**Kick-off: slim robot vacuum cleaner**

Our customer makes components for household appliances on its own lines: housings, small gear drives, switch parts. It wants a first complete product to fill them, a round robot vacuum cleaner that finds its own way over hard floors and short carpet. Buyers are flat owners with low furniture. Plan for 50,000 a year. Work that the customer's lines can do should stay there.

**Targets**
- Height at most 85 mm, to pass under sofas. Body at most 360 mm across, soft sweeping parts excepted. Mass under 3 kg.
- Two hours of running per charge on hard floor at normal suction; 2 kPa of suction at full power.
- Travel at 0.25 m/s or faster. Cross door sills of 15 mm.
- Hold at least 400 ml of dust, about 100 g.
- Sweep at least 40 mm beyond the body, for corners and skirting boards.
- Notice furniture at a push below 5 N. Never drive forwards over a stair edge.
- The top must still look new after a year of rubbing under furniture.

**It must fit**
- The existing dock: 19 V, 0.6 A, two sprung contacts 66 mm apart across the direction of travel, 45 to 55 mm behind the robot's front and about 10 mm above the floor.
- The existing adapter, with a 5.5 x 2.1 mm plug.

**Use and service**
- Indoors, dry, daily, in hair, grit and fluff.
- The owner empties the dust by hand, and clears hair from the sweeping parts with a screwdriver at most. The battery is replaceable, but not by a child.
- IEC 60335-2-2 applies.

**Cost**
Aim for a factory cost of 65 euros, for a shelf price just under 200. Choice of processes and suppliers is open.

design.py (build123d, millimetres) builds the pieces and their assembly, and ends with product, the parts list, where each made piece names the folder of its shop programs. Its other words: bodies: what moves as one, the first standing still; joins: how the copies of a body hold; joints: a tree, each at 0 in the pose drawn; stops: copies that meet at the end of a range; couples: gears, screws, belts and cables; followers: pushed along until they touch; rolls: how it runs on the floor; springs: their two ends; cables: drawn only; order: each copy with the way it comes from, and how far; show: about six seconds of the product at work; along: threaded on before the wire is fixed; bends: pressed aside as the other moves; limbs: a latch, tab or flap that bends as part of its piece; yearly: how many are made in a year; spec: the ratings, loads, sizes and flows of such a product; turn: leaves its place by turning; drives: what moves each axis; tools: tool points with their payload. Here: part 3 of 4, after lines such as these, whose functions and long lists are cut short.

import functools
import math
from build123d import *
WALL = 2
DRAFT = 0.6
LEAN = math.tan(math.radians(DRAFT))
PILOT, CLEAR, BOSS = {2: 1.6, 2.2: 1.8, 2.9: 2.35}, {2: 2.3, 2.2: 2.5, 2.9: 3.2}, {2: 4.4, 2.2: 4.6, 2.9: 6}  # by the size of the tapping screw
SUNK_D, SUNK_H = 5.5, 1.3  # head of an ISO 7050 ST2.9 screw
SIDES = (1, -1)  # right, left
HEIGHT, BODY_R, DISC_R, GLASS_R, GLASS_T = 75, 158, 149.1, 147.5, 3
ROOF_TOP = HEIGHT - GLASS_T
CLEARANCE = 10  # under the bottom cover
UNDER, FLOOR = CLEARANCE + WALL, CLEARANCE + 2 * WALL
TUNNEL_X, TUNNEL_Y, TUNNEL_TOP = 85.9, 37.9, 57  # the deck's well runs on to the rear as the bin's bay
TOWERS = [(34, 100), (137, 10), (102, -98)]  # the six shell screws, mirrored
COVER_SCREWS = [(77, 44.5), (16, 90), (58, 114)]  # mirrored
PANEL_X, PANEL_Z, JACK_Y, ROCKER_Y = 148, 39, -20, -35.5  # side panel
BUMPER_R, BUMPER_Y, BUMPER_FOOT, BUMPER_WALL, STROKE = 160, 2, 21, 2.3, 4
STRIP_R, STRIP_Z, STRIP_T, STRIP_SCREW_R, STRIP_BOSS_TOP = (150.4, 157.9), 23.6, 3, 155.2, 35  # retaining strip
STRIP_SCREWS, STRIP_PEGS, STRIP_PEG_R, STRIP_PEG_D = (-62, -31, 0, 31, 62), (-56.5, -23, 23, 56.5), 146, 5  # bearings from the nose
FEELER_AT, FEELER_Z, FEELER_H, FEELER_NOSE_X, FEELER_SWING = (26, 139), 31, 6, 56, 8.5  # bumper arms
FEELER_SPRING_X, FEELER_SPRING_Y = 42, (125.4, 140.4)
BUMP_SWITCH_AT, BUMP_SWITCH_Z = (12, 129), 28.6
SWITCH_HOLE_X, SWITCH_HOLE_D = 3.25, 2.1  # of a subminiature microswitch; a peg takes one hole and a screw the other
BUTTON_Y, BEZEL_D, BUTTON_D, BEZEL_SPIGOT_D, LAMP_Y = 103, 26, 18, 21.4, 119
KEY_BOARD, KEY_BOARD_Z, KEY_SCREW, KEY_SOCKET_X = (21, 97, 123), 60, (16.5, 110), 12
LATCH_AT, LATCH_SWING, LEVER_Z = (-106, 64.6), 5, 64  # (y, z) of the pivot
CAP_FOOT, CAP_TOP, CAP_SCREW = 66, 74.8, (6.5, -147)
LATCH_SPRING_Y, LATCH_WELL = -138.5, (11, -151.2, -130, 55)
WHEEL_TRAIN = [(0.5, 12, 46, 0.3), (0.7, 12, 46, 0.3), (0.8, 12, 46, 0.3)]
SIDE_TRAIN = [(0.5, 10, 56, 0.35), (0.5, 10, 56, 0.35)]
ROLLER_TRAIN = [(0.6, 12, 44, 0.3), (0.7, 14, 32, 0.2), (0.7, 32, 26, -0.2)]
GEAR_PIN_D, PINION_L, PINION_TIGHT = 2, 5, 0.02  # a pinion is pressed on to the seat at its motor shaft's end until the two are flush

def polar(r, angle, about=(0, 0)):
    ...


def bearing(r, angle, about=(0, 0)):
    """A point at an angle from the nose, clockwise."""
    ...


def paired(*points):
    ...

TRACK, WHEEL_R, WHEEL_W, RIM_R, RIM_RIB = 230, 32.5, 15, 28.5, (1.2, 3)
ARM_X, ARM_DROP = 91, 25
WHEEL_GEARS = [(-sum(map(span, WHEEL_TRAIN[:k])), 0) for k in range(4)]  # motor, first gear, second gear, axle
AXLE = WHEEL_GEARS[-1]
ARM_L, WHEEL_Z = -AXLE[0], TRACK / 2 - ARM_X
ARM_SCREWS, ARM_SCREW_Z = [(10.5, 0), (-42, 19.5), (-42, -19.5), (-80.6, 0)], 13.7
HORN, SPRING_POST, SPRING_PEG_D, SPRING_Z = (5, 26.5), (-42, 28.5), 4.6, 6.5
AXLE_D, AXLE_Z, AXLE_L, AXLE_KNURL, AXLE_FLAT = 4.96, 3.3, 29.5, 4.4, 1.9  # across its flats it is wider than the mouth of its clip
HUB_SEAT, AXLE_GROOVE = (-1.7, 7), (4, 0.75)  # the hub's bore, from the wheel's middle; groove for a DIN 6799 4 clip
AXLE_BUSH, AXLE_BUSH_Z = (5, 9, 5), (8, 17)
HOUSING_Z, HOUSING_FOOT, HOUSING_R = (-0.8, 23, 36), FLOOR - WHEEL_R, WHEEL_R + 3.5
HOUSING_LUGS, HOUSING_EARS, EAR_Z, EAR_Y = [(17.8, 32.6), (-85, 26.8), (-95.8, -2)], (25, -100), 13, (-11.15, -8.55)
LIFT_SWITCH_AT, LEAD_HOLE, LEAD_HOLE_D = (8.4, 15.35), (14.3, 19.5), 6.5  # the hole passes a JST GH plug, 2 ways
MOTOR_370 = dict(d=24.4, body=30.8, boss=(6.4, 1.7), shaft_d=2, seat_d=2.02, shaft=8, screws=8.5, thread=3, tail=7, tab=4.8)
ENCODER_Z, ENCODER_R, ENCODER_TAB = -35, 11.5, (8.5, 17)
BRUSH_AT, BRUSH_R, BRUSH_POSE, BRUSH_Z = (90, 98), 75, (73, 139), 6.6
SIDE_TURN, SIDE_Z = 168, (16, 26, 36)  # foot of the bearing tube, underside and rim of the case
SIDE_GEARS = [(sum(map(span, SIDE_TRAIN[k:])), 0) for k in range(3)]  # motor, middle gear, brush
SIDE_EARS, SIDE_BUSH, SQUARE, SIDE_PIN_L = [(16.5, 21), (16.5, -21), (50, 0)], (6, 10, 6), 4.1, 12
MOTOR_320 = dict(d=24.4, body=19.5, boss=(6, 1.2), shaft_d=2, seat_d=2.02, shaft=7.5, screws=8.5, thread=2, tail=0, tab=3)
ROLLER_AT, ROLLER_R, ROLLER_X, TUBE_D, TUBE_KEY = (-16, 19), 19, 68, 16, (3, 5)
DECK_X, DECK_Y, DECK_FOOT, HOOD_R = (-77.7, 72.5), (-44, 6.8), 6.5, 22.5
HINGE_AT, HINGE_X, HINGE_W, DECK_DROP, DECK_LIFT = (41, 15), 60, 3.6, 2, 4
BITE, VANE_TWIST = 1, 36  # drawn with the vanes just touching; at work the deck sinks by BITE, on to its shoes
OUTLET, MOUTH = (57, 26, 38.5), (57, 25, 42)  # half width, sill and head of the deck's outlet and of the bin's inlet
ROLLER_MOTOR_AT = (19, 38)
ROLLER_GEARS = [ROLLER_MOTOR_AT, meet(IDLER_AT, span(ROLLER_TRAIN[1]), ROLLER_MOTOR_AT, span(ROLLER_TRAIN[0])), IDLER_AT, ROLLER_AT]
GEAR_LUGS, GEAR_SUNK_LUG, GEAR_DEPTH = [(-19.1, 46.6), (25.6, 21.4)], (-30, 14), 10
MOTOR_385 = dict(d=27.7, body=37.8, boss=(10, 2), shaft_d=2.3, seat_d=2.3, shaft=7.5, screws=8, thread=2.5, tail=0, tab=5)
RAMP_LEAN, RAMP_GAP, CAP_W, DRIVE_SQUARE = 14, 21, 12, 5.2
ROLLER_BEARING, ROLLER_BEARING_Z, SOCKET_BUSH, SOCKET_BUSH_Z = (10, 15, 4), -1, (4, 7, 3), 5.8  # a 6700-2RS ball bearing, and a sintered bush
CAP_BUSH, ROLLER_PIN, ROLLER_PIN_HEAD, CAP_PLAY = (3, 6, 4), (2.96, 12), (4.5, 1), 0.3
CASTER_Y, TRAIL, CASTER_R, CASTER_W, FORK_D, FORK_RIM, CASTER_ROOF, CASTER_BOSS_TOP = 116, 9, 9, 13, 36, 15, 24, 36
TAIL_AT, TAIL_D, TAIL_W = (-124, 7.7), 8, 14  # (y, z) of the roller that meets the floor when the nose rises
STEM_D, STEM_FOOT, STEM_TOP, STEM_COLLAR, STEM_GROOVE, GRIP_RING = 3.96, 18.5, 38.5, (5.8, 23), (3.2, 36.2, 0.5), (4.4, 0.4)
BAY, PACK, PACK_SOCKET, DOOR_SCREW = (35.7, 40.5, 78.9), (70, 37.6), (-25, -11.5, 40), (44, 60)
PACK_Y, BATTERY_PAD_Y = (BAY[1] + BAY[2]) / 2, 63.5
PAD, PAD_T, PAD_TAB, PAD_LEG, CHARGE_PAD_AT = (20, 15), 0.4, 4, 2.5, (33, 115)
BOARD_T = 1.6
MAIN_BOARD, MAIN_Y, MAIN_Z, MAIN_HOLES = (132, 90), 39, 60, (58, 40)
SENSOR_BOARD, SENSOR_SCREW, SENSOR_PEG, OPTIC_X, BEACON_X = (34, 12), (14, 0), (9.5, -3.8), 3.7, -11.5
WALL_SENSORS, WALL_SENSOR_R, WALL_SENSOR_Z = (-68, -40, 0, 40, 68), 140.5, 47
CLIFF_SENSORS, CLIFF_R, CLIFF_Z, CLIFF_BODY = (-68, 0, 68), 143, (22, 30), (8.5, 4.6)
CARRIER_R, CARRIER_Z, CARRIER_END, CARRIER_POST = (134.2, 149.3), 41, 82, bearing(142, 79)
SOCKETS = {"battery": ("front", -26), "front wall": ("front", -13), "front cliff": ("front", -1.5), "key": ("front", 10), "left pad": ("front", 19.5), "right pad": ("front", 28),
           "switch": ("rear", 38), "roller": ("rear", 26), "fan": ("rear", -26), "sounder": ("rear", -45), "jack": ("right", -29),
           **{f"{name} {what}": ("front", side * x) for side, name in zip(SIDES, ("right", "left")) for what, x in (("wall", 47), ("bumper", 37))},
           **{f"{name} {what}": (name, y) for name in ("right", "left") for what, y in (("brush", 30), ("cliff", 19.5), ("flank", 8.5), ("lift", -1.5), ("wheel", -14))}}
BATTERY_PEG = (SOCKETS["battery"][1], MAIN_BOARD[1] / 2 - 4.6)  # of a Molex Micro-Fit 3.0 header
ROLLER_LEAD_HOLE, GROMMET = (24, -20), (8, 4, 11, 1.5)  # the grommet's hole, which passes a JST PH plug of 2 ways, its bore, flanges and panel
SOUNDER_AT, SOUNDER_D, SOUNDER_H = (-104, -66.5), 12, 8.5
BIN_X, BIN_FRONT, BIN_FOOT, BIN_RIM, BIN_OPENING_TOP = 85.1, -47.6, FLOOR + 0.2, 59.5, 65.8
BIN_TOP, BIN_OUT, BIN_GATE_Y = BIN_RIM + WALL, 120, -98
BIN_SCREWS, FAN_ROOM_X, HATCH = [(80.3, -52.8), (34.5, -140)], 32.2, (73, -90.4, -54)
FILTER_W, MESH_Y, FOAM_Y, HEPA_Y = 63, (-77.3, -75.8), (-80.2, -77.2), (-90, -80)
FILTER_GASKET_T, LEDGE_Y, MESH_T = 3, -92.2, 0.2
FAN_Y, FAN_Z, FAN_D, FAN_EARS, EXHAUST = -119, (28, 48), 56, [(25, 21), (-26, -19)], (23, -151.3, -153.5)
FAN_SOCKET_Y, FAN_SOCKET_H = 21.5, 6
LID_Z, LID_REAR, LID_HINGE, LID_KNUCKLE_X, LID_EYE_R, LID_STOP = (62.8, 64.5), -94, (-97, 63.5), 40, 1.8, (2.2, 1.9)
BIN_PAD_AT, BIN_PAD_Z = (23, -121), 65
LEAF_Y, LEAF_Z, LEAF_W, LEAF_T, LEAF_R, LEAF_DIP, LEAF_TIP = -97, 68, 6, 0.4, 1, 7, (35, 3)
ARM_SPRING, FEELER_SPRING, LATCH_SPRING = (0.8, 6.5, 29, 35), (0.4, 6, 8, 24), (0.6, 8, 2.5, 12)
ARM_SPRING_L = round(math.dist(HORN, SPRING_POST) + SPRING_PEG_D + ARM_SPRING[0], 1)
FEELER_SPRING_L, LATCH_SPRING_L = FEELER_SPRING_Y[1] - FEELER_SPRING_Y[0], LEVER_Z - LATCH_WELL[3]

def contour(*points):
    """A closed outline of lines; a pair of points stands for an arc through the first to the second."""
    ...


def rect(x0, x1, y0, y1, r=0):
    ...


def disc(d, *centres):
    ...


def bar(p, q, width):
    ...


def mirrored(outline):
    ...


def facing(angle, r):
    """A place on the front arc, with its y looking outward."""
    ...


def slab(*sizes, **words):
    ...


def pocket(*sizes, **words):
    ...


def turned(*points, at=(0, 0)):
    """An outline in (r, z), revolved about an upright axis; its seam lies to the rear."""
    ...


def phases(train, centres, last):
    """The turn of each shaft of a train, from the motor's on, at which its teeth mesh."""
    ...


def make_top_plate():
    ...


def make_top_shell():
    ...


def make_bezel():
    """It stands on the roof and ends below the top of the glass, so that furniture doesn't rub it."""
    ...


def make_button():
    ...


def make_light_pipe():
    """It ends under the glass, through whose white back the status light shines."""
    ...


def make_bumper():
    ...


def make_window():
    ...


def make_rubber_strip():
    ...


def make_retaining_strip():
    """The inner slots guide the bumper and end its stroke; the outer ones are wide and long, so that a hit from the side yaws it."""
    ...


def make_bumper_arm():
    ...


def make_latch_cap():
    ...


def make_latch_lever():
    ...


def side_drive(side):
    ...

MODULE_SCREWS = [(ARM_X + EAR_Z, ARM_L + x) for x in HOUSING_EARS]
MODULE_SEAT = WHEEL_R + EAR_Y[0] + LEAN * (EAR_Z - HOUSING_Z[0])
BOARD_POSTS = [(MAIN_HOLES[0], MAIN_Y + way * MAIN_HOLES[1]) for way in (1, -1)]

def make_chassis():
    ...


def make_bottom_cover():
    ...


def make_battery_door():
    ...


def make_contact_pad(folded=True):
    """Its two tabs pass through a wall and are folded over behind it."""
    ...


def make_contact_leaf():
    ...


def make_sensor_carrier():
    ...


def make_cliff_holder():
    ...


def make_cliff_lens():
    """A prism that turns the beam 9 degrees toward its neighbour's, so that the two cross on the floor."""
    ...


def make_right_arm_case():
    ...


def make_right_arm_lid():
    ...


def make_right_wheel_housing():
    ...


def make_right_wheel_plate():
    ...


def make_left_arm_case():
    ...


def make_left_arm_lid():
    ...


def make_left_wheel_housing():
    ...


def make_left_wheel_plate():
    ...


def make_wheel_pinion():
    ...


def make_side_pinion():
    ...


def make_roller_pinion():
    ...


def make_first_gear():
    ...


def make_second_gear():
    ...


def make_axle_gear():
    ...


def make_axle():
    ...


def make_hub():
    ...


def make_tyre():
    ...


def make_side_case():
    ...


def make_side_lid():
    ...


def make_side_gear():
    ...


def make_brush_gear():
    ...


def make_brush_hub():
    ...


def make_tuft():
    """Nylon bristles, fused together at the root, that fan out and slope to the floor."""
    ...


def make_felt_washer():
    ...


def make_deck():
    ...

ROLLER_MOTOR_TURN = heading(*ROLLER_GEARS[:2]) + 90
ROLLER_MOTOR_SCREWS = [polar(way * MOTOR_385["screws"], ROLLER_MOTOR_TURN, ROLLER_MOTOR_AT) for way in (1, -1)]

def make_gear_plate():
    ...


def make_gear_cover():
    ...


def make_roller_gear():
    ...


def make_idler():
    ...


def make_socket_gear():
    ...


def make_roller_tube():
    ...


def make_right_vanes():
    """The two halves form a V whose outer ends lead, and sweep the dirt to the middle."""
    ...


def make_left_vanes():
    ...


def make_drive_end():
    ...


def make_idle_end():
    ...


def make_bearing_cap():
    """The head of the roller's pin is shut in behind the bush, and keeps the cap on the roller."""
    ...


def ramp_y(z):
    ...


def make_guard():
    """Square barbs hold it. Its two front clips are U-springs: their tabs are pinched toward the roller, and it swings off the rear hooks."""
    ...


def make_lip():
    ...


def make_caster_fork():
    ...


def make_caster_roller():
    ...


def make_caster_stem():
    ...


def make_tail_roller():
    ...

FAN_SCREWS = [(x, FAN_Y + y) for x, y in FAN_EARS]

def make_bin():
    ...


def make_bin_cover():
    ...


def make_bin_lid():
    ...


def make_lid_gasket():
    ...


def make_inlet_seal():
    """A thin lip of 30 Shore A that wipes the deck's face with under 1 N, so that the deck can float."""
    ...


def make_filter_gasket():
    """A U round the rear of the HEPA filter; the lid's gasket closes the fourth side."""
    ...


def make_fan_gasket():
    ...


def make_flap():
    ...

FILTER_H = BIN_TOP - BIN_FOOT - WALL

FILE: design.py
def make_mesh_frame():
    with BuildPart() as frame:
        with BuildSketch():
            Rectangle(FILTER_W, FILTER_H)
            with GridLocations(19.4, 20.6, 3, 2):
                RectangleRounded(17.6, 18.8, 1, mode=Mode.SUBTRACT)
        extrude(amount=MESH_Y[1] - MESH_Y[0] - MESH_T)
    return frame.part


def make_mesh():
    """Woven nylon with openings of 0.25, which keeps sand and fluff off the foam; the weave is not drawn"""
    with BuildPart() as mesh:
        slab(rect(0.5 - FILTER_W / 2, FILTER_W / 2 - 0.5, 0.5 - FILTER_H / 2, FILTER_H / 2 - 0.5, 1), 0, MESH_T, 0)
    return mesh.part


def make_prefilter():
    with BuildPart() as foam:
        slab(rect(-FILTER_W / 2, FILTER_W / 2, -FILTER_H / 2, FILTER_H / 2, 0.5), 0, FOAM_Y[1] - FOAM_Y[0], 0)
    return foam.part


def make_battery_pad():
    with BuildPart() as pad:
        slab(rect(-25, 25, -7, 7, 3), 0, 8, 0)
    return pad.part


# ---------------------------------------------------------------- springs

def coil(sizes, length):
    wire, outside = sizes[:2]
    with BuildPart() as spring:
        slab(disc(outside) - disc(outside - 2 * wire), 0, length, 0)
    return spring.part


def make_arm_spring():
    return coil(ARM_SPRING, ARM_SPRING_L)


def make_bumper_spring():
    return coil(FEELER_SPRING, FEELER_SPRING_L)


def make_latch_spring():
    return coil(LATCH_SPRING, LATCH_SPRING_L)


# ---------------------------------------------------------------- boards

def board_of(outline, holes):
    with BuildPart() as board:
        slab(outline - holes, 0, BOARD_T, 0)
    return board.part


def make_main_board():
    x, y = (size / 2 for size in MAIN_BOARD)
    return board_of(rect(-x, x, -y, y, 3), disc(3.2, *paired(MAIN_HOLES, (MAIN_HOLES[0], -MAIN_HOLES[1]))) + disc(3, BATTERY_PEG))


def make_sensor_board():
    x, y = (size / 2 for size in SENSOR_BOARD)
    return board_of(rect(-x, x, -y, y, 1), disc(2.5, SENSOR_SCREW) + disc(2, SENSOR_PEG))


def make_key_board():
    x, y0, y1 = KEY_BOARD
    return board_of(rect(-x, x, y0 - BUTTON_Y, y1 - BUTTON_Y, 2), disc(2.5, *paired((KEY_SCREW[0], KEY_SCREW[1] - BUTTON_Y))))


def encoder_outline():
    x, top = ENCODER_TAB
    return disc(2 * ENCODER_R) + rect(-x, x, 0, top)


TERMINAL_X, TERMINAL_HOLE_D = 8.6, 1.8


def make_encoder_board():
    return board_of(encoder_outline(), disc(3.2) + disc(TERMINAL_HOLE_D, *paired((TERMINAL_X, 0))))


# ---------------------------------------------------------------- bought parts

def make_pan_screw(d, length, head, height, point):
    r = d / 2
    with BuildPart() as screw:
        add(turned((0, -length), (r * (0.2 if point > 1 else 0.75), -length), (r, point - length), (r, 0), (head / 2, 0), (head / 2, 0.5 * height), (0.32 * head, height), (0, height)))
        pocket(rect(-r * 0.9, r * 0.9, -d / 8, d / 8) + rect(-d / 8, d / 8, -r * 0.9, r * 0.9), height, 0.45 * height, 0)
    return screw.part


@functools.cache
def tapping(d, length):
    return make_pan_screw(d, length, 1.9 * d, 0.83 * d, 0.8 * d)


@functools.cache
def machine_screw(d, length):
    return make_pan_screw(d, length, *{2: (4, 1.6), 2.5: (5, 2.1), 3: (5.6, 2.4)}[d], 0.12 * d)

@functools.cache
def make_sunk_screw():
    """ISO 7050 ST2.9 x 9.5; the origin lies in the top of its head."""
    with BuildPart() as screw:
        add(turned((0, -9.5), (0.3, -9.5), (1.45, -7.2), (1.45, -SUNK_H - 0.1), (SUNK_D / 2, -0.1), (SUNK_D / 2, 0), (0, 0)))
        pocket(rect(-1.4, 1.4, -0.35, 0.35) + rect(-0.35, 0.35, -1.4, 1.4), 0, -1, 0)
    return screw.part


@functools.cache
def dowel(d, length):
    with BuildPart() as pin:
        Cylinder(d / 2, length, align=(Align.CENTER, Align.CENTER, Align.MIN))
        chamfer(pin.edges().filter_by(GeomType.CIRCLE), d / 10)
    return pin.part


@functools.cache
def knurled(d, length, start, end):
    """A pin with a straight knurl, whose crests stand 0.1 proud and cut into the plastic; only its grooves are drawn"""
    with BuildPart() as pin:
        add(dowel(d, length))
        pocket(disc(0.14 * d, *(polar(d / 2, angle) for angle in range(15, 375, 45))), start, end, 0)
    return pin.part


def make_roller_pin():
    (d, length), (head, height) = ROLLER_PIN, ROLLER_PIN_HEAD
    with BuildPart() as pin:
        add(knurled(d, length, length - 6, length - 0.5))
        slab(disc(d), 0, 1, 0)
        slab(disc(head), 0, -height, 0)
    return pin.part


def make_bearing_outer():
    """The outer ring with its two seals; balls and cage are not drawn"""
    bore, outside, width = ROLLER_BEARING
    with BuildPart() as ring:
        slab(disc(outside) - disc(outside - 1.4), 0, width, 0)
        chamfer(ring.edges().filter_by(GeomType.CIRCLE), 0.15)
        slab(disc(outside - 1) - disc(bore + 1.5), 0.2, width - 0.2, 0)
    return ring.part


def make_bearing_inner():
    bore, _, width = ROLLER_BEARING
    return bush(bore, bore + 1.44, width)


@functools.cache
def bush(bore, outside, length):
    with BuildPart() as sleeve:
        slab(disc(outside) - disc(bore), 0, length, 0)
        chamfer(sleeve.edges().filter_by(GeomType.CIRCLE), 0.2)
    return sleeve.part


@functools.cache
def e_clip(groove, outside, thickness):
    with BuildPart() as clip:
        slab(disc(outside) - disc(groove) - contour((0, 0.4 * groove), (0, -0.4 * groove), (outside, -0.5 * groove), (outside, 0.5 * groove)), 0, thickness, 0)
    return clip.part


def make_grip_ring():
    """It closes into its groove under a firm pull, so that the caster comes out from below to be cleared of hair."""
    outside, wire = GRIP_RING
    with BuildPart() as ring:
        Torus((outside - wire) / 2, wire / 2)
        pocket(rect(0, outside, -0.7, 0.7), -wire, wire, 0)
    return ring.part


def make_motor(d, body, boss, shaft_d, screws, thread, tail, tab, **_):
    """A brushed motor in a steel can; its front lies on z = 0 and its screws along x."""
    with BuildPart() as motor:
        slab(disc(d), 0, 2.5 - body, 0)
        fillet(motor.faces().sort_by(Axis.Z)[-1].edges(), 0.9)
        slab(disc(d - 1), 2.5 - body, -body, 0)  # end cap
        slab(disc(boss[0]), 0, boss[1], 0)
        slab(disc(boss[0]), -body, -body - 1.5, 0)
        tabs = rect(-0.7, 0.7, TERMINAL_X - 0.2, TERMINAL_X + 0.2) + rect(-0.7, 0.7, -TERMINAL_X - 0.2, -TERMINAL_X + 0.2)
        slab(tabs, -body, -body - tab, 0)
        pocket(disc(shaft_d + 0.04), boss[1], -body - 1.5 if tail else -4, 0)
        pocket(disc(thread, (screws, 0), (-screws, 0)), 0, -4, 0)
    return motor.part


def make_motor_shaft(body, shaft_d, seat_d, shaft, tail, **_):
    r, seat, back = shaft_d / 2, seat_d / 2, -body - tail - 1.5 if tail else -3.9
    with BuildPart() as rod:
        add(turned((0, back), (r - 0.2, back), (r, back + 0.2), (r, shaft - PINION_L - 0.1), (seat, shaft - PINION_L), (seat, shaft - 0.2), (seat - 0.2, shaft), (0, shaft)))
    return rod.part


def make_encoder_magnet():
    with BuildPart() as magnet:
        slab(disc(11) - disc(MOTOR_370["shaft_d"] + 0.04), 0, 2.5, 0)
    return magnet.part


def scroll(inset=0):
    x, y = EXHAUST[0] - inset, EXHAUST[1] - FAN_Y
    return disc(FAN_D - 2 * inset) + contour((-x, y - inset), (x, y - inset), (x, y + 3), (x - 22, y + 13), (-x, 0))


def make_blower():
    """A brushless centrifugal blower with its driver inside, whose speed follows its supply: the inlet is on top, the outlet looks to -y."""
    height = FAN_Z[1] - FAN_Z[0]
    with BuildPart() as case:
        slab(scroll(), 0, height, 0)
        slab(Sketch([bar((0, 0), ear, 7).face() for ear in FAN_EARS[:1]]) + bar((0, 0), FAN_EARS[1], 7), 0, WALL, 0)
        pocket(scroll(1.8), 2.5, height - 1.8, 0)
        pocket(disc(24), height - 1.8, height, 0)
        slab(disc(16), 2.5, 8, 0)  # stator
        pocket(disc(3.05), 1, 8, 0)
        pocket(disc(CLEAR[2.9], *FAN_EARS), 0, WALL, 0)
        slab(rect(-3, 3, FAN_SOCKET_Y - 2.25, FAN_SOCKET_Y + 2.25), height, height + FAN_SOCKET_H, 0)  # JST PH socket, 2 ways
    return case.part


def make_impeller():
    blade = contour(polar(11, 0), (polar(17, 24), polar(23, 40)), polar(23, 42.5), (polar(17, 27.5), polar(11, 5)))
    with BuildPart() as impeller:
        add(turned((0, 1.05), (1.5, 1.05), (1.5, 8.4), (8.4, 8.4), (8.4, 3.2), (23.2, 3.2), (23.2, 4.4), (10, 4.4), (9.6, 9.6), (0, 11)))
        slab(Sketch([(Rot(0, 0, a) * blade).face() for a in range(0, 360, 40)]), 4.4, 16.4, 0)
        slab(disc(46.4) - disc(24), 16.4, 17.5, 0)
    return impeller.part


def make_hepa_filter():
    """Pleated paper in a frame."""
    depth, x, y, pleats = HEPA_Y[1] - HEPA_Y[0], FILTER_W / 2, FILTER_H / 2, 14
    folds = [(1.5 - x + (FILTER_W - 3) * k / (2 * pleats), 0.6 + (depth - 2.4) * (k % 2)) for k in range(2 * pleats + 1)]
    with BuildPart() as hepa:
        slab(rect(-x, x, -y, y) - rect(2 - x, x - 2, 2 - y, y - 2), 0, depth, 0)
        slab(contour(*folds, *[(u, v + 1.2) for u, v in reversed(folds)]), 1.5 - y, y - 1.5, 0, on=Plane.XZ)
    return hepa.part


def make_battery():
    """Four 18650 cells, two by two along x, with their protection board, in a shrunk sleeve."""
    length, side = PACK
    with BuildPart() as pack:
        slab(rect(-side / 2, side / 2, 0, side, 9.4), -length / 2, length / 2, 0, on=Plane.YZ)
        fillet([e for e in pack.edges() if abs(e.center().X) > length / 2 - 0.1], 1.5)
        x, y, _ = PACK_SOCKET
        slab(rect(x - 8.9, x, y - 6.3, y + 6.3), side - 9, side + 4.4, 0)  # Molex Micro-Fit 3.0 socket, 3 ways, 5 A
        slab(rect(x - 4, x - 1, y - 0.7, y + 0.7), side + 4.4, side + 5.6, 0)  # its catch
    return pack.part


SWITCH_T, SWITCH_HINGE, SWITCH_LIFT = 5.8, (-5.4, 5.3), 12.5


def make_switch_case():
    """Subminiature microswitch 13 x 6, lying on a broad side; its lever is at +y."""
    with BuildPart() as case:
        slab(rect(-6.4, 6.4, -1.5, 5), 0, SWITCH_T, 0)
        chamfer(case.edges().filter_by(Axis.Z), 0.4)
        pocket(disc(SWITCH_HOLE_D, *paired((SWITCH_HOLE_X, 0))), 0, SWITCH_T, 0)
        pocket(rect(-2.75, -0.25, 2.2, 5), 2.05, 3.75, 0)  # the plunger's guide
        pocket(disc(1.3, SWITCH_HINGE), 1.2, 4.6, 0)
        for x in (-5.08, 0, 5.08):
            slab(rect(x - 0.25, x + 0.25, -5, -1.5), 2.3, 3.5, 0)
    return case.part


def make_switch_lever():
    with BuildPart() as lever:
        slab(Pos(SWITCH_HINGE) * Rot(0, 0, SWITCH_LIFT) * (disc(1.2) + rect(0, 10.8, -0.15, 0.15)), 1.3, 4.5, 0)
        slab(disc(1.6, (-1.5, SWITCH_T / 2)), -4, -6.06, 0, on=Plane.XZ)
    return lever.part


def make_key_switch():
    """Tactile switch 6 x 6 x 5."""
    with BuildPart() as body:
        slab(rect(-3, 3, -3, 3), 0, 3.5, 0)
        pocket(disc(3.7), 3.5, 2.2, 0)
        slab(rect(-4.5, 4.5, 1.9, 2.6) + rect(-4.5, 4.5, -2.6, -1.9), 0, 0.3, 0)
    return body.part


def make_key_plunger():
    with BuildPart() as plunger:
        slab(disc(3.5), 2.7, 5, 0)
    return plunger.part


def make_power_switch():
    """KCD11 rocker switch; its rim seats on z = 0 and it tips along x."""
    with BuildPart() as housing:
        slab(rect(-7.5, 7.5, -5.25, 5.25, 1), 0, 1.5, 0)
        slab(rect(-6.6, 6.6, -4.1, 4.1), 0, -10.5, 0)
        slab(mirrored(contour((6.55, -1.6), (7.3, -2.4), (6.55, -6.8))), -1.9, 1.9, 0, on=Plane.XZ)  # snap wedges
        pocket(rect(-5.6, 5.6, -3.4, 3.4), 1.5, -4, 0)
        pocket(disc(1.3, (0, 0.75)), -3.85, 3.85, 0, on=Plane.XZ)
        slab(rect(-0.4, 0.4, -1.4, 1.4) + rect(4.6, 5.4, -1.4, 1.4), -10.5, -16.5, 0)
    return housing.part


def make_power_rocker():
    with BuildPart() as rocker:
        face = disc(10.9) & contour((0, 1.05), (-5.45, 2.1), (-5.45, -2), (5.45, -2), (5.45, 2.1))
        slab(Pos(0, 0.75) * Rot(0, 0, 11) * face, -3.25, 3.25, 0, on=Plane.XZ)
        slab(disc(1.2, (0, 0.75)), -3.8, 3.8, 0, on=Plane.XZ)
    return rocker.part


def make_sounder():
    """Magnetic sounder, lying on its mouth."""
    with BuildPart() as sounder:
        slab(disc(SOUNDER_D), 0, SOUNDER_H, 0)
        pocket(disc(2.4), 0, 3, 0)
        slab(disc(0.6, *paired((3.25, 0))), SOUNDER_H, SOUNDER_H + 4, 0)
    return sounder.part


def make_grommet():
    hole, bore, flange, t = GROMMET
    with BuildPart() as grommet:
        slab(disc(flange), -t, 0, 0)
        slab(disc(flange), t, 2 * t, 0)
        fillet(grommet.edges().filter_by(GeomType.CIRCLE), 0.6)
        slab(disc(hole), 0, t, 0)
        pocket(disc(bore) + rect(0, flange, -0.1, 0.1), -t, 2 * t, 0)  # split, to go round a lead that has its plug
    return grommet.part


def make_jack():
    with BuildPart() as jack:
        add(turned((0, -13), (3.25, -13), (3.25, -8), (4, -8), (4, 0), (5, 0), (5, 2), (2.85, 2), (2.85, -7), (1, -7), (1, 0.5), (0, 0.5)))
    return jack.part


def make_jack_nut():
    with BuildPart() as nut:
        with BuildSketch():
            RegularPolygon(6.5, 6, major_radius=False)
            Circle(4, mode=Mode.SUBTRACT)
        extrude(amount=4)
    return nut.part


# ---------------------------------------------------------------- places

FLIP, ACROSS, UPRIGHT = Rot(180, 0, 0), Plane.YZ.location, Plane.XZ.location
WHEEL_PHASES = phases(WHEEL_TRAIN, WHEEL_GEARS, 0)
ROLLER_PHASES = phases(ROLLER_TRAIN, ROLLER_GEARS, 0)
GEAR_FACE, CAP_X = DECK_X[1] + WALL, -ROLLER_X - 2
FILTER_Z = BIN_TOP - FILTER_H / 2
LIP_Z = BITE + 0.4  # the guard's lip just skims the floor when the deck rides on its shoes
SWITCH_SEAT = HOUSING_Z[1] - WALL


def module(side, at=(0, 0), z=0, turn=0):
    """A place in the right (1) or left (-1) wheel module."""
    frame = Plane((side * ARM_X, ARM_L, WHEEL_R), x_dir=(0, side, 0), z_dir=(side, 0, 0))
    return frame.location * Pos(side * at[0], at[1], z) * Rot(0, 0, 90 + side * (turn - 90))


def side_shaft(side, k, z=0):
    """The motor's (0), the middle (1) or the brush's (2) shaft of a side drive, turned so that its teeth mesh."""
    pose = BRUSH_POSE[SIDES.index(side)] - 90 - side * (SIDE_TURN - 90)
    return side_drive(side) * Pos(*SIDE_GEARS[k], z) * Rot(0, 0, phases(SIDE_TRAIN, SIDE_GEARS, pose)[k])


def side_motor(side):
    return side_drive(side) * Pos(*SIDE_GEARS[0], SIDE_Z[2] + WALL) * Rot(0, 0, 90) * FLIP


def gear_case(at=(0, 0), z=0, turn=0):
    return Pos(GEAR_FACE, 0, 0) * ACROSS * Pos(*at, z) * Rot(0, 0, turn)


def along_x(at, x):
    return ACROSS * Pos(*at, x)


def lift_switch(side):
    return module(side, LIFT_SWITCH_AT, SWITCH_SEAT - SWITCH_T / 2) * Rot(90 + 90 * side, 0, 0) * Pos(0, 0, -SWITCH_T / 2)


def bump_switch(side):
    return Pos(side * BUMP_SWITCH_AT[0], BUMP_SWITCH_AT[1], BUMP_SWITCH_Z + SWITCH_T / 2) * Rot(0, 90 - 90 * side, 0) * Rot(0, 0, -90) * Pos(0, 0, -SWITCH_T / 2)


def arm_spring(side):
    horn, post = (module(side, at, SPRING_Z).position for at in (HORN, SPRING_POST))
    way = (post - horn).normalized()
    return Plane((horn + post - way * ARM_SPRING_L) / 2, x_dir=Vector(1, 0, 0).cross(way), z_dir=way).location


def panel(y):
    return Pos(PANEL_X, y, PANEL_Z) * Rot(0, 90 - DRAFT, 0)


def encoder(side):
    return module(side, z=ENCODER_Z + BOARD_T, turn=90 - 90 * side) * Rot(0, 180, 0)


def leaf(side):
    return Pos(side * BIN_PAD_AT[0], LEAF_Y, LEAF_Z) * Rot(0, 0, -90)


WHEEL_MOTORS = [module(side, turn=90) for side in SIDES]
ROLLER_MOTOR = gear_case(ROLLER_MOTOR_AT, -WALL, ROLLER_MOTOR_TURN)
WALL_BOARDS = [facing(angle, WALL_SENSOR_R) * Pos(0, 0, WALL_SENSOR_Z) for angle in WALL_SENSORS]
CLIFF_BOARDS = [facing(angle, CLIFF_R) * Pos(0, 0, CLIFF_Z[1]) for angle in CLIFF_SENSORS]
FLAP_PLACE = Pos(0, BIN_FRONT - WALL - LEAN * (BIN_RIM - MOUTH[2]), MOUTH[2]) * Rot(90 - DRAFT, 0, 0)
FILTER_SEAT = Pos(0, LEDGE_Y + LEAN * (BIN_RIM - BIN_FOOT - WALL), BIN_FOOT + WALL) * Rot(DRAFT, 0, 0)
KEY_PLACE = Pos(0, BUTTON_Y, KEY_BOARD_Z + BOARD_T)

if __name__ == "__main__":
    wheel_motor, wheel_shaft, side_can, side_rod = make_motor(**MOTOR_370), make_motor_shaft(**MOTOR_370), make_motor(**MOTOR_320), make_motor_shaft(**MOTOR_320)
    wheel_pinion, first_gear, second_gear, axle_gear, axle, hub, tyre = make_wheel_pinion(), make_first_gear(), make_second_gear(), make_axle_gear(), make_axle(), make_hub(), make_tyre()
    side_case, side_lid, side_pinion, side_gear, brush_gear, brush_hub, tuft = make_side_case(), make_side_lid(), make_side_pinion(), make_side_gear(), make_brush_gear(), make_brush_hub(), make_tuft()
    switch_case, switch_lever, magnet, encoder_board, sensor_board = make_switch_case(), make_switch_lever(), make_encoder_magnet(), make_encoder_board(), make_sensor_board()
    cliff_holder, cliff_lens, bumper_arm, contact_pad, contact_leaf = make_cliff_holder(), make_cliff_lens(), make_bumper_arm(), make_contact_pad(), make_contact_leaf()
    felt_washer, sunk_screw, bumper_spring, long_spring = make_felt_washer(), make_sunk_screw(), make_bumper_spring(), make_arm_spring()
    assembly = Compound(children=[
        Pos() * make_chassis(),  # Chassis-1
        Pos() * make_top_shell(),  # Top shell-1
        Pos(0, 0, ROOF_TOP) * make_top_plate(),  # Top plate-1
        *[Pos(*at, TUNNEL_TOP - WALL) * FLIP * tapping(2.9, 13) for at in paired(*TOWERS)],  # Shell screw
        Pos(0, BUTTON_Y, HEIGHT) * make_bezel(),  # Bezel-1
        Pos(0, BUTTON_Y, HEIGHT) * make_button(),  # Button-1
        Pos(0, LAMP_Y, HEIGHT) * make_light_pipe(),  # Light pipe-1
        Pos(0, BUTTON_Y, KEY_BOARD_Z) * make_key_board(),  # Key board-1
        KEY_PLACE * make_key_switch(),  # Key switch-1
        KEY_PLACE * make_key_plunger(),  # Key plunger-1
        *[Pos(*at, KEY_BOARD_Z) * FLIP * tapping(2.2, 6.5) for at in paired(KEY_SCREW)],  # Key board screw
        *[leaf(side) * contact_leaf for side in SIDES],  # Contact leaf
        *[leaf(side) * Pos(0, 0, -LEAF_T) * FLIP * tapping(2, 4) for side in SIDES],  # Leaf screw
        Pos() * make_bottom_cover(),  # Bottom cover-1
        *[Pos(*at, CLEARANCE) * FLIP * sunk_screw for at in paired(*COVER_SCREWS)],  # Cover screw
        *[Pos(*at, CLEARANCE) * Rot(0, 0, 90) * contact_pad for at in paired(CHARGE_PAD_AT)],  # Charging pad
        Pos(0, PACK_Y, UNDER) * make_battery(),  # Battery-1
        Pos(0, BATTERY_PAD_Y, TUNNEL_TOP - WALL) * FLIP * make_battery_pad(),  # Battery pad-1
        Pos() * make_battery_door(),  # Battery door-1
        *[Pos(*at, CLEARANCE) * FLIP * sunk_screw for at in paired(DOOR_SCREW)],  # Door screw
        Pos(0, MAIN_Y, MAIN_Z) * make_main_board(),  # Main board-1
        *[Pos(*at, MAIN_Z + BOARD_T) * tapping(2.9, 9.5) for at in paired(*BOARD_POSTS)],  # Main board screw
        panel(ROCKER_Y) * make_power_switch(),  # Power switch-1
        panel(ROCKER_Y) * make_power_rocker(),  # Power rocker-1
        Pos(*SOUNDER_AT, FLOOR) * make_sounder(),  # Sounder-1
        Pos(*ROLLER_LEAD_HOLE, TUNNEL_TOP - WALL) * make_grommet(),  # Grommet-1
        panel(JACK_Y) * make_jack(),  # Jack-1
        panel(JACK_Y) * Pos(0, 0, -6.02) * make_jack_nut(),  # Jack nut-1
        Pos(0, BUMPER_Y) * make_bumper(),  # Bumper-1
        Pos(0, BUMPER_Y) * make_window(),  # Window-1
        Pos(0, BUMPER_Y) * make_rubber_strip(),  # Rubber strip-1
        Pos(0, 0, STRIP_Z) * make_retaining_strip(),  # Retaining strip-1
        *[Pos(*bearing(STRIP_SCREW_R, angle, (0, BUMPER_Y)), STRIP_Z) * FLIP * tapping(2.2, 9.5) for angle in STRIP_SCREWS],  # Strip screw
        *[Pos(side * FEELER_AT[0], FEELER_AT[1], FEELER_Z) * Rot(0, 90 - 90 * side, 0) * bumper_arm for side in SIDES],  # Bumper arm
        *[Pos(side * FEELER_SPRING_X, FEELER_SPRING_Y[1], FEELER_Z) * UPRIGHT * bumper_spring for side in SIDES],  # Bumper spring
        *[bump_switch(side) * switch_case for side in SIDES],  # Bump switch
        *[bump_switch(side) * switch_lever for side in SIDES],  # Bump lever
        *[Pos(x, y - SWITCH_HOLE_X, BUMP_SWITCH_Z + SWITCH_T) * tapping(2, 10) for x, y in paired(BUMP_SWITCH_AT)],  # Bump switch screw
        Pos() * make_sensor_carrier(),  # Sensor carrier-1
        *[Pos(*at, CARRIER_Z + WALL) * tapping(2.9, 9.5) for at in paired(FEELER_AT, CARRIER_POST)],  # Carrier screw
        *[place * sensor_board for place in WALL_BOARDS],  # Wall board
        *[place * Pos(*SENSOR_SCREW, BOARD_T) * tapping(2.2, 6.5) for place in WALL_BOARDS],  # Wall board screw
        *[facing(angle, CLIFF_R) * cliff_holder for angle in CLIFF_SENSORS],  # Cliff holder
        *[facing(angle, CLIFF_R) * Pos(0, 0, CLIFF_Z[0]) * Rot(0, 0, turn) * cliff_lens for angle in CLIFF_SENSORS for turn in (0, 180)],  # Cliff lens
        *[place * sensor_board for place in CLIFF_BOARDS],  # Cliff board
        *[place * Pos(*SENSOR_SCREW, BOARD_T) * tapping(2.2, 9.5) for place in CLIFF_BOARDS],  # Cliff board screw
        Pos(0, CASTER_Y) * make_caster_fork(),  # Caster fork-1
        Pos(0, CASTER_Y) * make_caster_stem(),  # Caster stem-1
        Pos(0, CASTER_Y, STEM_GROOVE[1] + STEM_GROOVE[2] / 2) * make_grip_ring(),  # Caster clip-1
        along_x((CASTER_Y - TRAIL, CASTER_R), 0) * make_caster_roller(),  # Caster roller-1
        along_x((CASTER_Y - TRAIL, CASTER_R), -10) * knurled(3, 20, 17.5, 19.5),  # Caster pin-1
        along_x(TAIL_AT, 0) * make_tail_roller(),  # Tail roller-1
        along_x(TAIL_AT, -10) * knurled(2, 20, 17.6, 19.6),  # Tail pin-1
        module(1) * make_right_wheel_housing(),  # Right wheel housing-1
        module(1) * make_right_wheel_plate(),  # Right wheel plate-1
        module(1) * make_right_arm_case(),  # Right arm case-1
        module(1) * make_right_arm_lid(),  # Right arm lid-1
        module(-1, turn=180) * make_left_wheel_housing(),  # Left wheel housing-1
        module(-1, turn=180) * make_left_wheel_plate(),  # Left wheel plate-1
        module(-1, turn=180) * make_left_arm_case(),  # Left arm case-1
        module(-1, turn=180) * make_left_arm_lid(),  # Left arm lid-1
        *[module(side, at, HOUSING_Z[0] - WALL) * FLIP * sunk_screw for side in SIDES for at in HOUSING_LUGS],  # Housing screw
        *[Pos(*at, MODULE_SEAT + EAR_Y[1] - EAR_Y[0] - 0.27) * tapping(2.9, 9.5) for at in paired(*MODULE_SCREWS)],  # Module screw
        *[module(side, at, ARM_SCREW_Z) * tapping(2.2, 9.5) for side in SIDES for at in ARM_SCREWS],  # Arm screw
        *[arm_spring(side) * long_spring for side in SIDES],  # Arm spring
        *[lift_switch(side) * switch_case for side in SIDES],  # Lift switch
        *[lift_switch(side) * switch_lever for side in SIDES],  # Lift lever
        *[module(side, (LIFT_SWITCH_AT[0] + SWITCH_HOLE_X, LIFT_SWITCH_AT[1]), SWITCH_SEAT - SWITCH_T) * FLIP * tapping(2, 10) for side in SIDES],  # Lift switch screw
        *[place * wheel_motor for place in WHEEL_MOTORS],  # Wheel motor
        *[place * wheel_shaft for place in WHEEL_MOTORS],  # Wheel motor shaft
        *[place * Pos(way * MOTOR_370["screws"], 0, WALL) * machine_screw(3, 5) for place in WHEEL_MOTORS for way in (1, -1)],  # Wheel motor screw
        *[encoder(side) * encoder_board for side in SIDES],  # Encoder board
        *[module(side, z=wheel_shaft.bounding_box().min.Z) * magnet for side in SIDES],  # Encoder magnet
        *[module(side, z=MOTOR_370["shaft"], turn=WHEEL_PHASES[0]) * FLIP * wheel_pinion for side in SIDES],  # Wheel pinion
        *[module(side, WHEEL_GEARS[1], 0, WHEEL_PHASES[1]) * first_gear for side in SIDES],  # First gear
        *[module(side, WHEEL_GEARS[2], 0, WHEEL_PHASES[2]) * second_gear for side in SIDES],  # Second gear
        *[module(side, at, 0.2) * dowel(GEAR_PIN_D, 14) for side in SIDES for at in WHEEL_GEARS[1:3]],  # Arm pin
        *[module(side, AXLE) * axle_gear for side in SIDES],  # Axle gear
        *[module(side, AXLE, AXLE_Z) * axle for side in SIDES],  # Axle
        *[module(side, AXLE, z) * bush(*AXLE_BUSH) for side in SIDES for z in AXLE_BUSH_Z],  # Axle bush
        *[module(side, AXLE, WHEEL_Z) * hub for side in SIDES],  # Hub
        *[module(side, AXLE, WHEEL_Z) * tyre for side in SIDES],  # Tyre
        *[module(side, AXLE, WHEEL_Z + HUB_SEAT[1] + 0.02) * e_clip(4, 9, 0.7) for side in SIDES],  # Axle clip
        *[side_drive(side) * side_case for side in SIDES],  # Side case
        *[side_drive(side) * side_lid for side in SIDES],  # Side lid
        *[side_drive(side) * Pos(*at, SIDE_Z[2] + WALL) * tapping(2.9, 13) for side in SIDES for at in SIDE_EARS],  # Side case screw
        *[side_motor(side) * side_can for side in SIDES],  # Side motor
        *[side_motor(side) * side_rod for side in SIDES],  # Side motor shaft
        *[side_motor(side) * Pos(way * MOTOR_320["screws"], 0, WALL) * machine_screw(2, 4) for side in SIDES for way in (1, -1)],  # Side motor screw
        *[side_shaft(side, 0, SIDE_Z[2] + WALL - MOTOR_320["shaft"]) * side_pinion for side in SIDES],  # Side pinion
        *[side_shaft(side, 1) * side_gear for side in SIDES],  # Side gear
        *[side_shaft(side, 1, SIDE_Z[1]) * dowel(GEAR_PIN_D, SIDE_PIN_L) for side in SIDES],  # Side pin
        *[side_shaft(side, 2) * brush_gear for side in SIDES],  # Brush gear
        *[side_shaft(side, 2, SIDE_Z[1]) * knurled(GEAR_PIN_D, SIDE_PIN_L, 0.3, 1.9) for side in SIDES],  # Brush pin
        *[side_shaft(side, 2, SIDE_Z[0]) * bush(*SIDE_BUSH) for side in SIDES],  # Side bush
        *[side_shaft(side, 2, SIDE_Z[0] - 1) * felt_washer for side in SIDES],  # Felt washer
        *[side_shaft(side, 2) * brush_hub for side in SIDES],  # Brush hub
        *[side_shaft(side, 2) * Rot(0, 0, angle) * tuft for side in SIDES for angle in (0, 120, 240)],  # Tuft
        *[side_shaft(side, 2, 7.7) * FLIP * tapping(2.2, 9.5) for side in SIDES],  # Brush screw
        Pos() * make_deck(),  # Deck-1
        *[along_x(HINGE_AT, side * HINGE_X - 10) * knurled(3, 20, 8.5, 11.5) for side in SIDES],  # Deck pin
        Pos() * make_guard(),  # Guard-1
        Pos(0, ramp_y(LIP_Z), LIP_Z) * Rot(RAMP_LEAN, 0, 0) * Rot(0, 0, 180) * UPRIGHT * make_lip(),  # Lip-1
        gear_case() * make_gear_plate(),  # Gear plate-1
        gear_case() * make_gear_cover(),  # Gear cover-1
        *[gear_case(at, LEAN * (at[1] - UNDER) - WALL - 2.4) * FLIP * tapping(2.9, 13) for at in GEAR_LUGS],  # Gear case screw
        gear_case(GEAR_SUNK_LUG, -WALL) * FLIP * sunk_screw,  # Gear plate screw-1
        ROLLER_MOTOR * make_motor(**MOTOR_385),  # Roller motor-1
        ROLLER_MOTOR * make_motor_shaft(**MOTOR_385),  # Roller motor shaft-1
        *[gear_case(at) * machine_screw(2.5, 5) for at in ROLLER_MOTOR_SCREWS],  # Roller motor screw
        gear_case(ROLLER_GEARS[0], MOTOR_385["shaft"] - WALL, ROLLER_PHASES[0]) * FLIP * make_roller_pinion(),  # Roller pinion-1
        gear_case(ROLLER_GEARS[1], 0, ROLLER_PHASES[1]) * make_roller_gear(),  # Roller gear-1
        gear_case(ROLLER_GEARS[2], 0, ROLLER_PHASES[2]) * make_idler(),  # Idler-1
        gear_case(ROLLER_AT) * make_socket_gear(),  # Socket gear-1
        gear_case(ROLLER_AT, ROLLER_BEARING_Z) * make_bearing_outer(),  # Roller bearing outer-1
        gear_case(ROLLER_AT, ROLLER_BEARING_Z) * make_bearing_inner(),  # Roller bearing inner-1
        gear_case(ROLLER_AT, SOCKET_BUSH_Z) * bush(*SOCKET_BUSH),  # Socket bush-1
        *[gear_case(at, -WALL) * knurled(GEAR_PIN_D, 12, 0.3, 1.9) for at in ROLLER_GEARS[1:3]],  # Gear case pin
        along_x(ROLLER_AT, 0) * make_roller_tube(),  # Roller tube-1
        along_x(ROLLER_AT, 0) * make_right_vanes(),  # Right vanes-1
        along_x(ROLLER_AT, -ROLLER_X) * Rot(0, 0, 30 - VANE_TWIST) * make_left_vanes(),  # Left vanes-1
        along_x(ROLLER_AT, ROLLER_X) * make_drive_end(),  # Drive end-1
        along_x(ROLLER_AT, -ROLLER_X) * FLIP * make_idle_end(),  # Idle end-1
        along_x(ROLLER_AT, CAP_X - CAP_BUSH[2] - CAP_PLAY) * make_roller_pin(),  # Roller pin-1
        along_x(ROLLER_AT, CAP_X) * FLIP * make_bearing_cap(),  # Bearing cap-1
        along_x(ROLLER_AT, CAP_X) * FLIP * bush(*CAP_BUSH),  # Roller bush-1
        Pos() * make_bin(),  # Bin-1
        Pos() * make_bin_cover(),  # Bin cover-1
        *[Pos(*at, BIN_TOP) * sunk_screw for at in paired(*BIN_SCREWS)],  # Bin screw
        *[Pos(*at, BIN_PAD_Z) * FLIP * contact_pad for at in paired(BIN_PAD_AT)],  # Bin pad
        Pos() * make_bin_lid(),  # Bin lid-1
        *[along_x(LID_HINGE, side * (LID_KNUCKLE_X - 10)) * Rot(90 - 90 * side, 0, 0) * knurled(1.5, 20, 16.7, 19.7) for side in SIDES],  # Lid pin
        Pos(0, 0, LID_Z[0] - 2) * make_lid_gasket(),  # Lid gasket-1
        Pos(0, BIN_FRONT, 0) * Rot(0, 0, 180) * UPRIGHT * make_inlet_seal(),  # Inlet seal-1
        FILTER_SEAT * Rot(0, 0, 180) * UPRIGHT * make_filter_gasket(),  # Filter gasket-1
        FLAP_PLACE * make_flap(),  # Flap-1
        Pos(0, MESH_Y[1], FILTER_Z) * UPRIGHT * make_mesh(),  # Mesh-1
        Pos(0, MESH_Y[1] - MESH_T, FILTER_Z) * UPRIGHT * make_mesh_frame(),  # Mesh frame-1
        Pos(0, FOAM_Y[1], FILTER_Z) * UPRIGHT * make_prefilter(),  # Prefilter-1
        FILTER_SEAT * Pos(0, HEPA_Y[1] - LEDGE_Y, FILTER_H / 2) * UPRIGHT * make_hepa_filter(),  # HEPA filter-1
        Pos(0, FAN_Y, FAN_Z[0]) * make_blower(),  # Blower-1
        Pos(0, FAN_Y, FAN_Z[0]) * make_impeller(),  # Impeller-1

        Pos(0, EXHAUST[1], sum(FAN_Z) / 2) * UPRIGHT * make_fan_gasket(),  # Fan gasket-1
        *[Pos(*at, FAN_Z[0] + WALL) * tapping(2.9, 9.5) for at in FAN_SCREWS],  # Blower screw
        Pos() * make_latch_lever(),  # Latch lever-1
        Pos() * make_latch_cap(),  # Latch cap-1
        *[Pos(*at, LEVER_Z) * FLIP * tapping(2.2, 6.5) for at in paired(CAP_SCREW)],  # Latch cap screw
        along_x(LATCH_AT, -10) * knurled(2, 20, 17.6, 19.6),  # Latch pin-1
        Pos(0, LATCH_SPRING_Y, LATCH_WELL[3]) * make_latch_spring(),  # Latch spring-1
    ])


# ---------------------------------------------------------------- the product

WHITE, BLACK, GREY, IVORY = "#f4f5fa plastic", "#202022 plastic", "#55575c plastic", "#e9e6dc plastic"
POM, PAIR, HANDS = "acetal (POM)", (1, 2), list(zip((1, 2), SIDES, ("right", "left")))
TUFT_ASIDE = (0, sum(BRUSH_POSE) - 180)
MOTOR_RPM = dict(wheel=4950, side=5000, roller=8000, fan=22000)  # under load
INNER_PEG, OUTER_PEG = (bearing(STRIP_PEG_R, angle) for angle in STRIP_PEGS[2:])
YAW = round(math.degrees(STROKE / (INNER_PEG[0] + OUTER_PEG[0])), 2)  # one side of the bumper is home while the other still rests on its outer peg
YAW_AT = round(OUTER_PEG[0] * math.radians(YAW), 2)
X, Y, Z = [1, 0, 0], [0, 1, 0], [0, 0, 1]


def xyz(place, *point):
    return [round(v, 2) for v in (place * Pos(*point)).position]


def way_of(place, *way):
    return [round(v, 3) for v in (place * Pos(*way)).position - place.position]


def times(factor, way):
    return [factor * v for v in way]


def named(*names):
    return [f"{name}-1" for name in names]


def share(name, each, k=1):
    """The k-th lot of a piece's copies."""
    return [f"{name}-{each * (k - 1) + n + 1}" for n in range(each)]


def made(name, material, finish, folder=None, **words):
    return {name: {"folder": folder or name.lower().replace(" ", "_"), "material": material, "finish": finish, **words}}


def bought(what, *names, **words):
    return {name: {"bought": what, **words} for name in names}


def unit(what, *parts):
    return {name: {"bought": what, "material": material, "finish": finish, "grams": grams, **dict(words)} for name, material, finish, grams, *words in parts}


def tapped(motor, pitch):
    return ("threads", [{"male": False, "d": motor["thread"], "pitch": pitch, "from": [way * motor["screws"], 0, 0], "to": [way * motor["screws"], 0, -3]} for way in (1, -1)])


def hinge(name, on, at, axis, **words):
    return {"name": name, "type": "hinge", "on": on, "moves": name, "at": list(at), "axis": axis, **words}


def slide(name, on, at, axis, travel, **words):
    return {**hinge(name, on, at, axis, range=[0, travel], **words), "type": "slide"}


def switch_joint(name, place):
    return hinge(name, "chassis", xyz(place, *SWITCH_HINGE, SWITCH_T / 2), way_of(place, 0, 0, -1), range=[0, 10.5])


def geared(train, joints, gears):
    """The couples of a train whose joints and gears are listed from the motor on."""
    return [{"follows": joints[k], "drive": joints[k + 1], "ratio": -stage[2] / stage[1], "between": gears[k:k + 2]} for k, stage in reversed(list(enumerate(train)))]


def drive(joint, motor, rated, peak, rpm):
    return {"joint": joint, "by": motor, "rated": rated, "peak": peak, "speed": round(6 * rpm)}


def put(copies, way=None, travel=40, **words):
    return {"put": [copies] if isinstance(copies, str) else copies, **({"from": way, "travel": travel} if way else {}), **words}


def group(name, *steps):
    return {"group": name, "steps": list(steps)}


UP, DOWN = Z, times(-1, Z)


def wheel_module_steps(k, side, hand):
    out, back, Hand = times(side, X), times(-side, X), hand.capitalize()
    return [
        group(f"{hand} axle", put(f"Axle-{k}"), put(f"Axle gear-{k}", back, 15)),
        group(f"{hand} lid", put(f"{Hand} arm lid-1"), put(f"Axle bush-{2 * k - 1}", back, 15), put(f"Axle bush-{2 * k}", out, 15)),
        group(f"{hand} wheel", put(f"Hub-{k}"), put(f"Tyre-{k}", out, 25)),  # the tyre is not pushed on: it is moulded round the hub
        group(f"{hand} housing", put(f"{Hand} wheel housing-1"), put([f"Lift switch-{k}", f"Lift lever-{k}"], back), put(f"Lift switch screw-{k}", back)),
        group(f"{hand} module", put(f"{Hand} arm case-1"), put([f"Wheel motor-{k}", f"Wheel motor shaft-{k}"], back), put(share("Wheel motor screw", 2, k), out),
              put(f"Wheel pinion-{k}", out), put(share("Arm pin", 2, k), out), put(f"First gear-{k}", out), put(f"@{hand} axle", out), put(f"Second gear-{k}", out),
              put(f"@{hand} lid", out), put(share("Arm screw", 4, k), out), put(f"@{hand} wheel", out), put(f"Axle clip-{k}", [0, -1, 0], 5),
              put(f"{Hand} wheel plate-1", back, 60), put(f"Encoder board-{k}", back, 15), put(f"Encoder magnet-{k}", back, 15), put(f"Arm spring-{k}", UP),
              put(f"@{hand} housing", out, 50), put(share("Housing screw", 3, k), back)),
        put(f"@{hand} module", UP, 80), put(share("Module screw", 2, k), UP, 60)]


def side_drive_steps(k, hand):
    return [
        group(f"{hand} side lid", put(f"Side lid-{k}"), put([f"Side motor-{k}", f"Side motor shaft-{k}"], UP), put(share("Side motor screw", 2, k), DOWN), put(f"Side pinion-{k}", DOWN)),
        group(f"{hand} brush gear", put(f"Brush gear-{k}"), put(f"Brush pin-{k}", UP)),
        group(f"{hand} side case", put(f"Side case-{k}"), put(f"Side bush-{k}", DOWN), put(f"Side pin-{k}", UP), put(f"@{hand} brush gear", UP), put(f"Side gear-{k}", UP), put(f"@{hand} side lid", UP)),
        put(f"@{hand} side case", UP, 60), put(share("Side case screw", 3, k), UP)]


def brush_steps(k, hand):
    # The hub is not pushed on: it is moulded round the tufts' roots
    return [group(f"{hand} brush", put(share("Tuft", 3, k)), put(f"Brush hub-{k}", UP)), put(f"Felt washer-{k}", DOWN), put(f"@{hand} brush", DOWN), put(f"Brush screw-{k}", DOWN)]


CORES = [f"{colour} plastic" for colour in ("red", "black", "white", "yellow", "blue")]
LIVE, RETURN, SIGNAL = CORES[:3]
PLUG_H = 2.2  # from a board's top to the wires in a side-entry socket
GH, PH, MICRO_FIT = 1.25, 2, 3  # pitches of the plugs; the sounder's PicoBlade has that of a GH


def socket(name):
    """The mouth of a socket of the main board; its y looks out over the edge, and pin 1 lies toward its x (of the Micro-Fit, pin 3)."""
    edge, offset = SOCKETS[name]
    x, y = (size / 2 - 1 for size in MAIN_BOARD)
    at, turn = {"front": ((offset, y), 0), "rear": ((offset, -y), 180), "right": ((x, offset), -90), "left": ((-x, offset), 90)}[edge]
    return Pos(at[0], MAIN_Y + at[1], MAIN_Z + BOARD_T + PLUG_H) * Rot(0, 0, turn)


def end(place, point, way, body="chassis"):
    """A terminal, and the way that the wire leaves it."""
    return body, xyz(place, *point), way_of(place, *way)


def course(start, route, stop):
    """The points of a lead, and its way at each."""
    points = [Vector(*p) for p in (start[1], *route, stop[1])]
    ways = [Vector(*start[2]), *((b - a).normalized() + (c - b).normalized() for a, b, c in zip(points, points[1:], points[2:])), -Vector(*stop[2])]
    return points, [way.normalized() for way in ways]


def lefts(ways):
    """Across a lead that starts level and does not twist."""
    left = Vector(*Z).cross(ways[0])
    for way in ways:
        left = (left - way * left.dot(way)).normalized()
        yield left


def core(d, finish, start, route, stop, shifts=(), twist=0):
    """A wire between two terminals. At its first points it lies beside others, shifted to the left of a lead that twists evenly from end to end."""
    points, ways = course(start, route, stop)
    for k, (shift, left) in enumerate(zip(shifts, lefts(ways))):
        points[k] += left.rotate(Axis((0, 0, 0), ways[k]), twist * k / (len(route) + 1)) * shift
    bodies = [start[0]] * (len(route) + 1) + [stop[0]]
    return {"d": d, "finish": finish, "through": [[body, [round(v, 2) for v in point], [round(v, 3) for v in way]] for body, point, way in zip(bodies, points, ways)]}


def on_side(side, route):
    return [(side * x, y, z) for x, y, z in route]


def ribbon(name, cores, route, plug, side=1, d=0.9, pitch=GH, body="chassis"):
    """A lead between two sockets, twisted so that each core joins pins of the same number; the route is that of the right side."""
    start, route, stop = end(socket(name), (0, 0, 0), Y), on_side(side, route), end(plug, (0, 0, 0), Y, body)
    _, ways = course(start, route, stop)
    twist = list(lefts(ways))[-1].get_signed_angle(Vector(*way_of(plug, -1, 0, 0)), ways[-1])
    return [core(d, finish, start, route, stop, times(k - (len(cores) - 1) / 2, [pitch, *[d] * len(route), pitch]), twist) for k, finish in enumerate(cores)]


def two_wires(name, route, tails, stops, side=1, d=1.2, pitch=PH):
    """Two wires that run together from a socket, and part at the end: the black return, and the red one from the side of pin 1."""
    return [core(d, finish, end(socket(name), (0, 0, 0), Y), on_side(side, [*route, *tail]), stop, times(way / 2, [pitch, *[d] * len(route)]))
            for finish, way, tail, stop in zip((RETURN, LIVE), (1, -1), tails, stops)]


def sensor_plug(board):
    return board * Pos(0, 1 - SENSOR_BOARD[1] / 2, BOARD_T + PLUG_H) * Rot(0, 0, 180)


def motor_tabs(place, motor, body="chassis"):
    return [end(place, (0, way * TERMINAL_X, 0.5 - motor["body"] - motor["tab"]), DOWN, body) for way in (1, -1)]


def limb_cables(side, hand):
    common, normally_open = (-5.08, -4.5, SWITCH_T / 2), (0, -4.5, SWITCH_T / 2)
    return [
        *ribbon(f"{hand} wheel", CORES, [(75, 29, 63.5), (79, 42, 60), (72, 55, 56), (60, 58, 56.5)], encoder(side) * Pos(0, ENCODER_TAB[1] - 1, BOARD_T + PLUG_H), side, 1.2, PH, f"{hand} arm"),
        *ribbon(f"{hand} wall", CORES, [(53, 92, 64), (68, 92, 62), (79, 95.5, 53.5)], sensor_plug(WALL_BOARDS[2 + side]), side),
        *ribbon(f"{hand} flank", CORES, [(78, 55, 63.8), (82, 76, 62), (94, 84, 58), (113.5, 83.5, 54), (119.5, 70, 52), (118, 55, 51)], sensor_plug(WALL_BOARDS[2 + 2 * side]), side),
        *ribbon(f"{hand} cliff", CORES[:4], [(75, 63, 63.8), (78, 77, 58), (88, 83, 46), (102, 82, 38.5), (114, 82.5, 34.5), (118.5, 72, 34), (119, 56, 34)], sensor_plug(CLIFF_BOARDS[1 + side]), side),
        *two_wires(f"{hand} brush", [(73, 75, 64.5), (73, 90, 66)], ([(68, 99.5, 66)], [(54, 104, 66)]), motor_tabs(side_motor(side), MOTOR_320)[::-side], side),
        *two_wires(f"{hand} lift", [(75, 43, 63.8), (77, 58, 59), (81, 70, 53), (89, 72.3, 52), (102, 72.3, 54)], ([(108, 66, 58.5)], [(108, 69.5, 57)]),
                   [end(lift_switch(side), at, times(-1, Y)) for at in (common, normally_open)], side, pitch=GH),
        *two_wires(f"{hand} bumper", [(40, 92, 61), (42.4, 103, 52), (36, 116, 46), (16, 123, 43)], ([(7.5, 131, 38.5)], [(7.5, 127, 38.5)]),
                   [end(bump_switch(side), at, times(side, Z)) for at in (common, normally_open)], side, pitch=GH)]
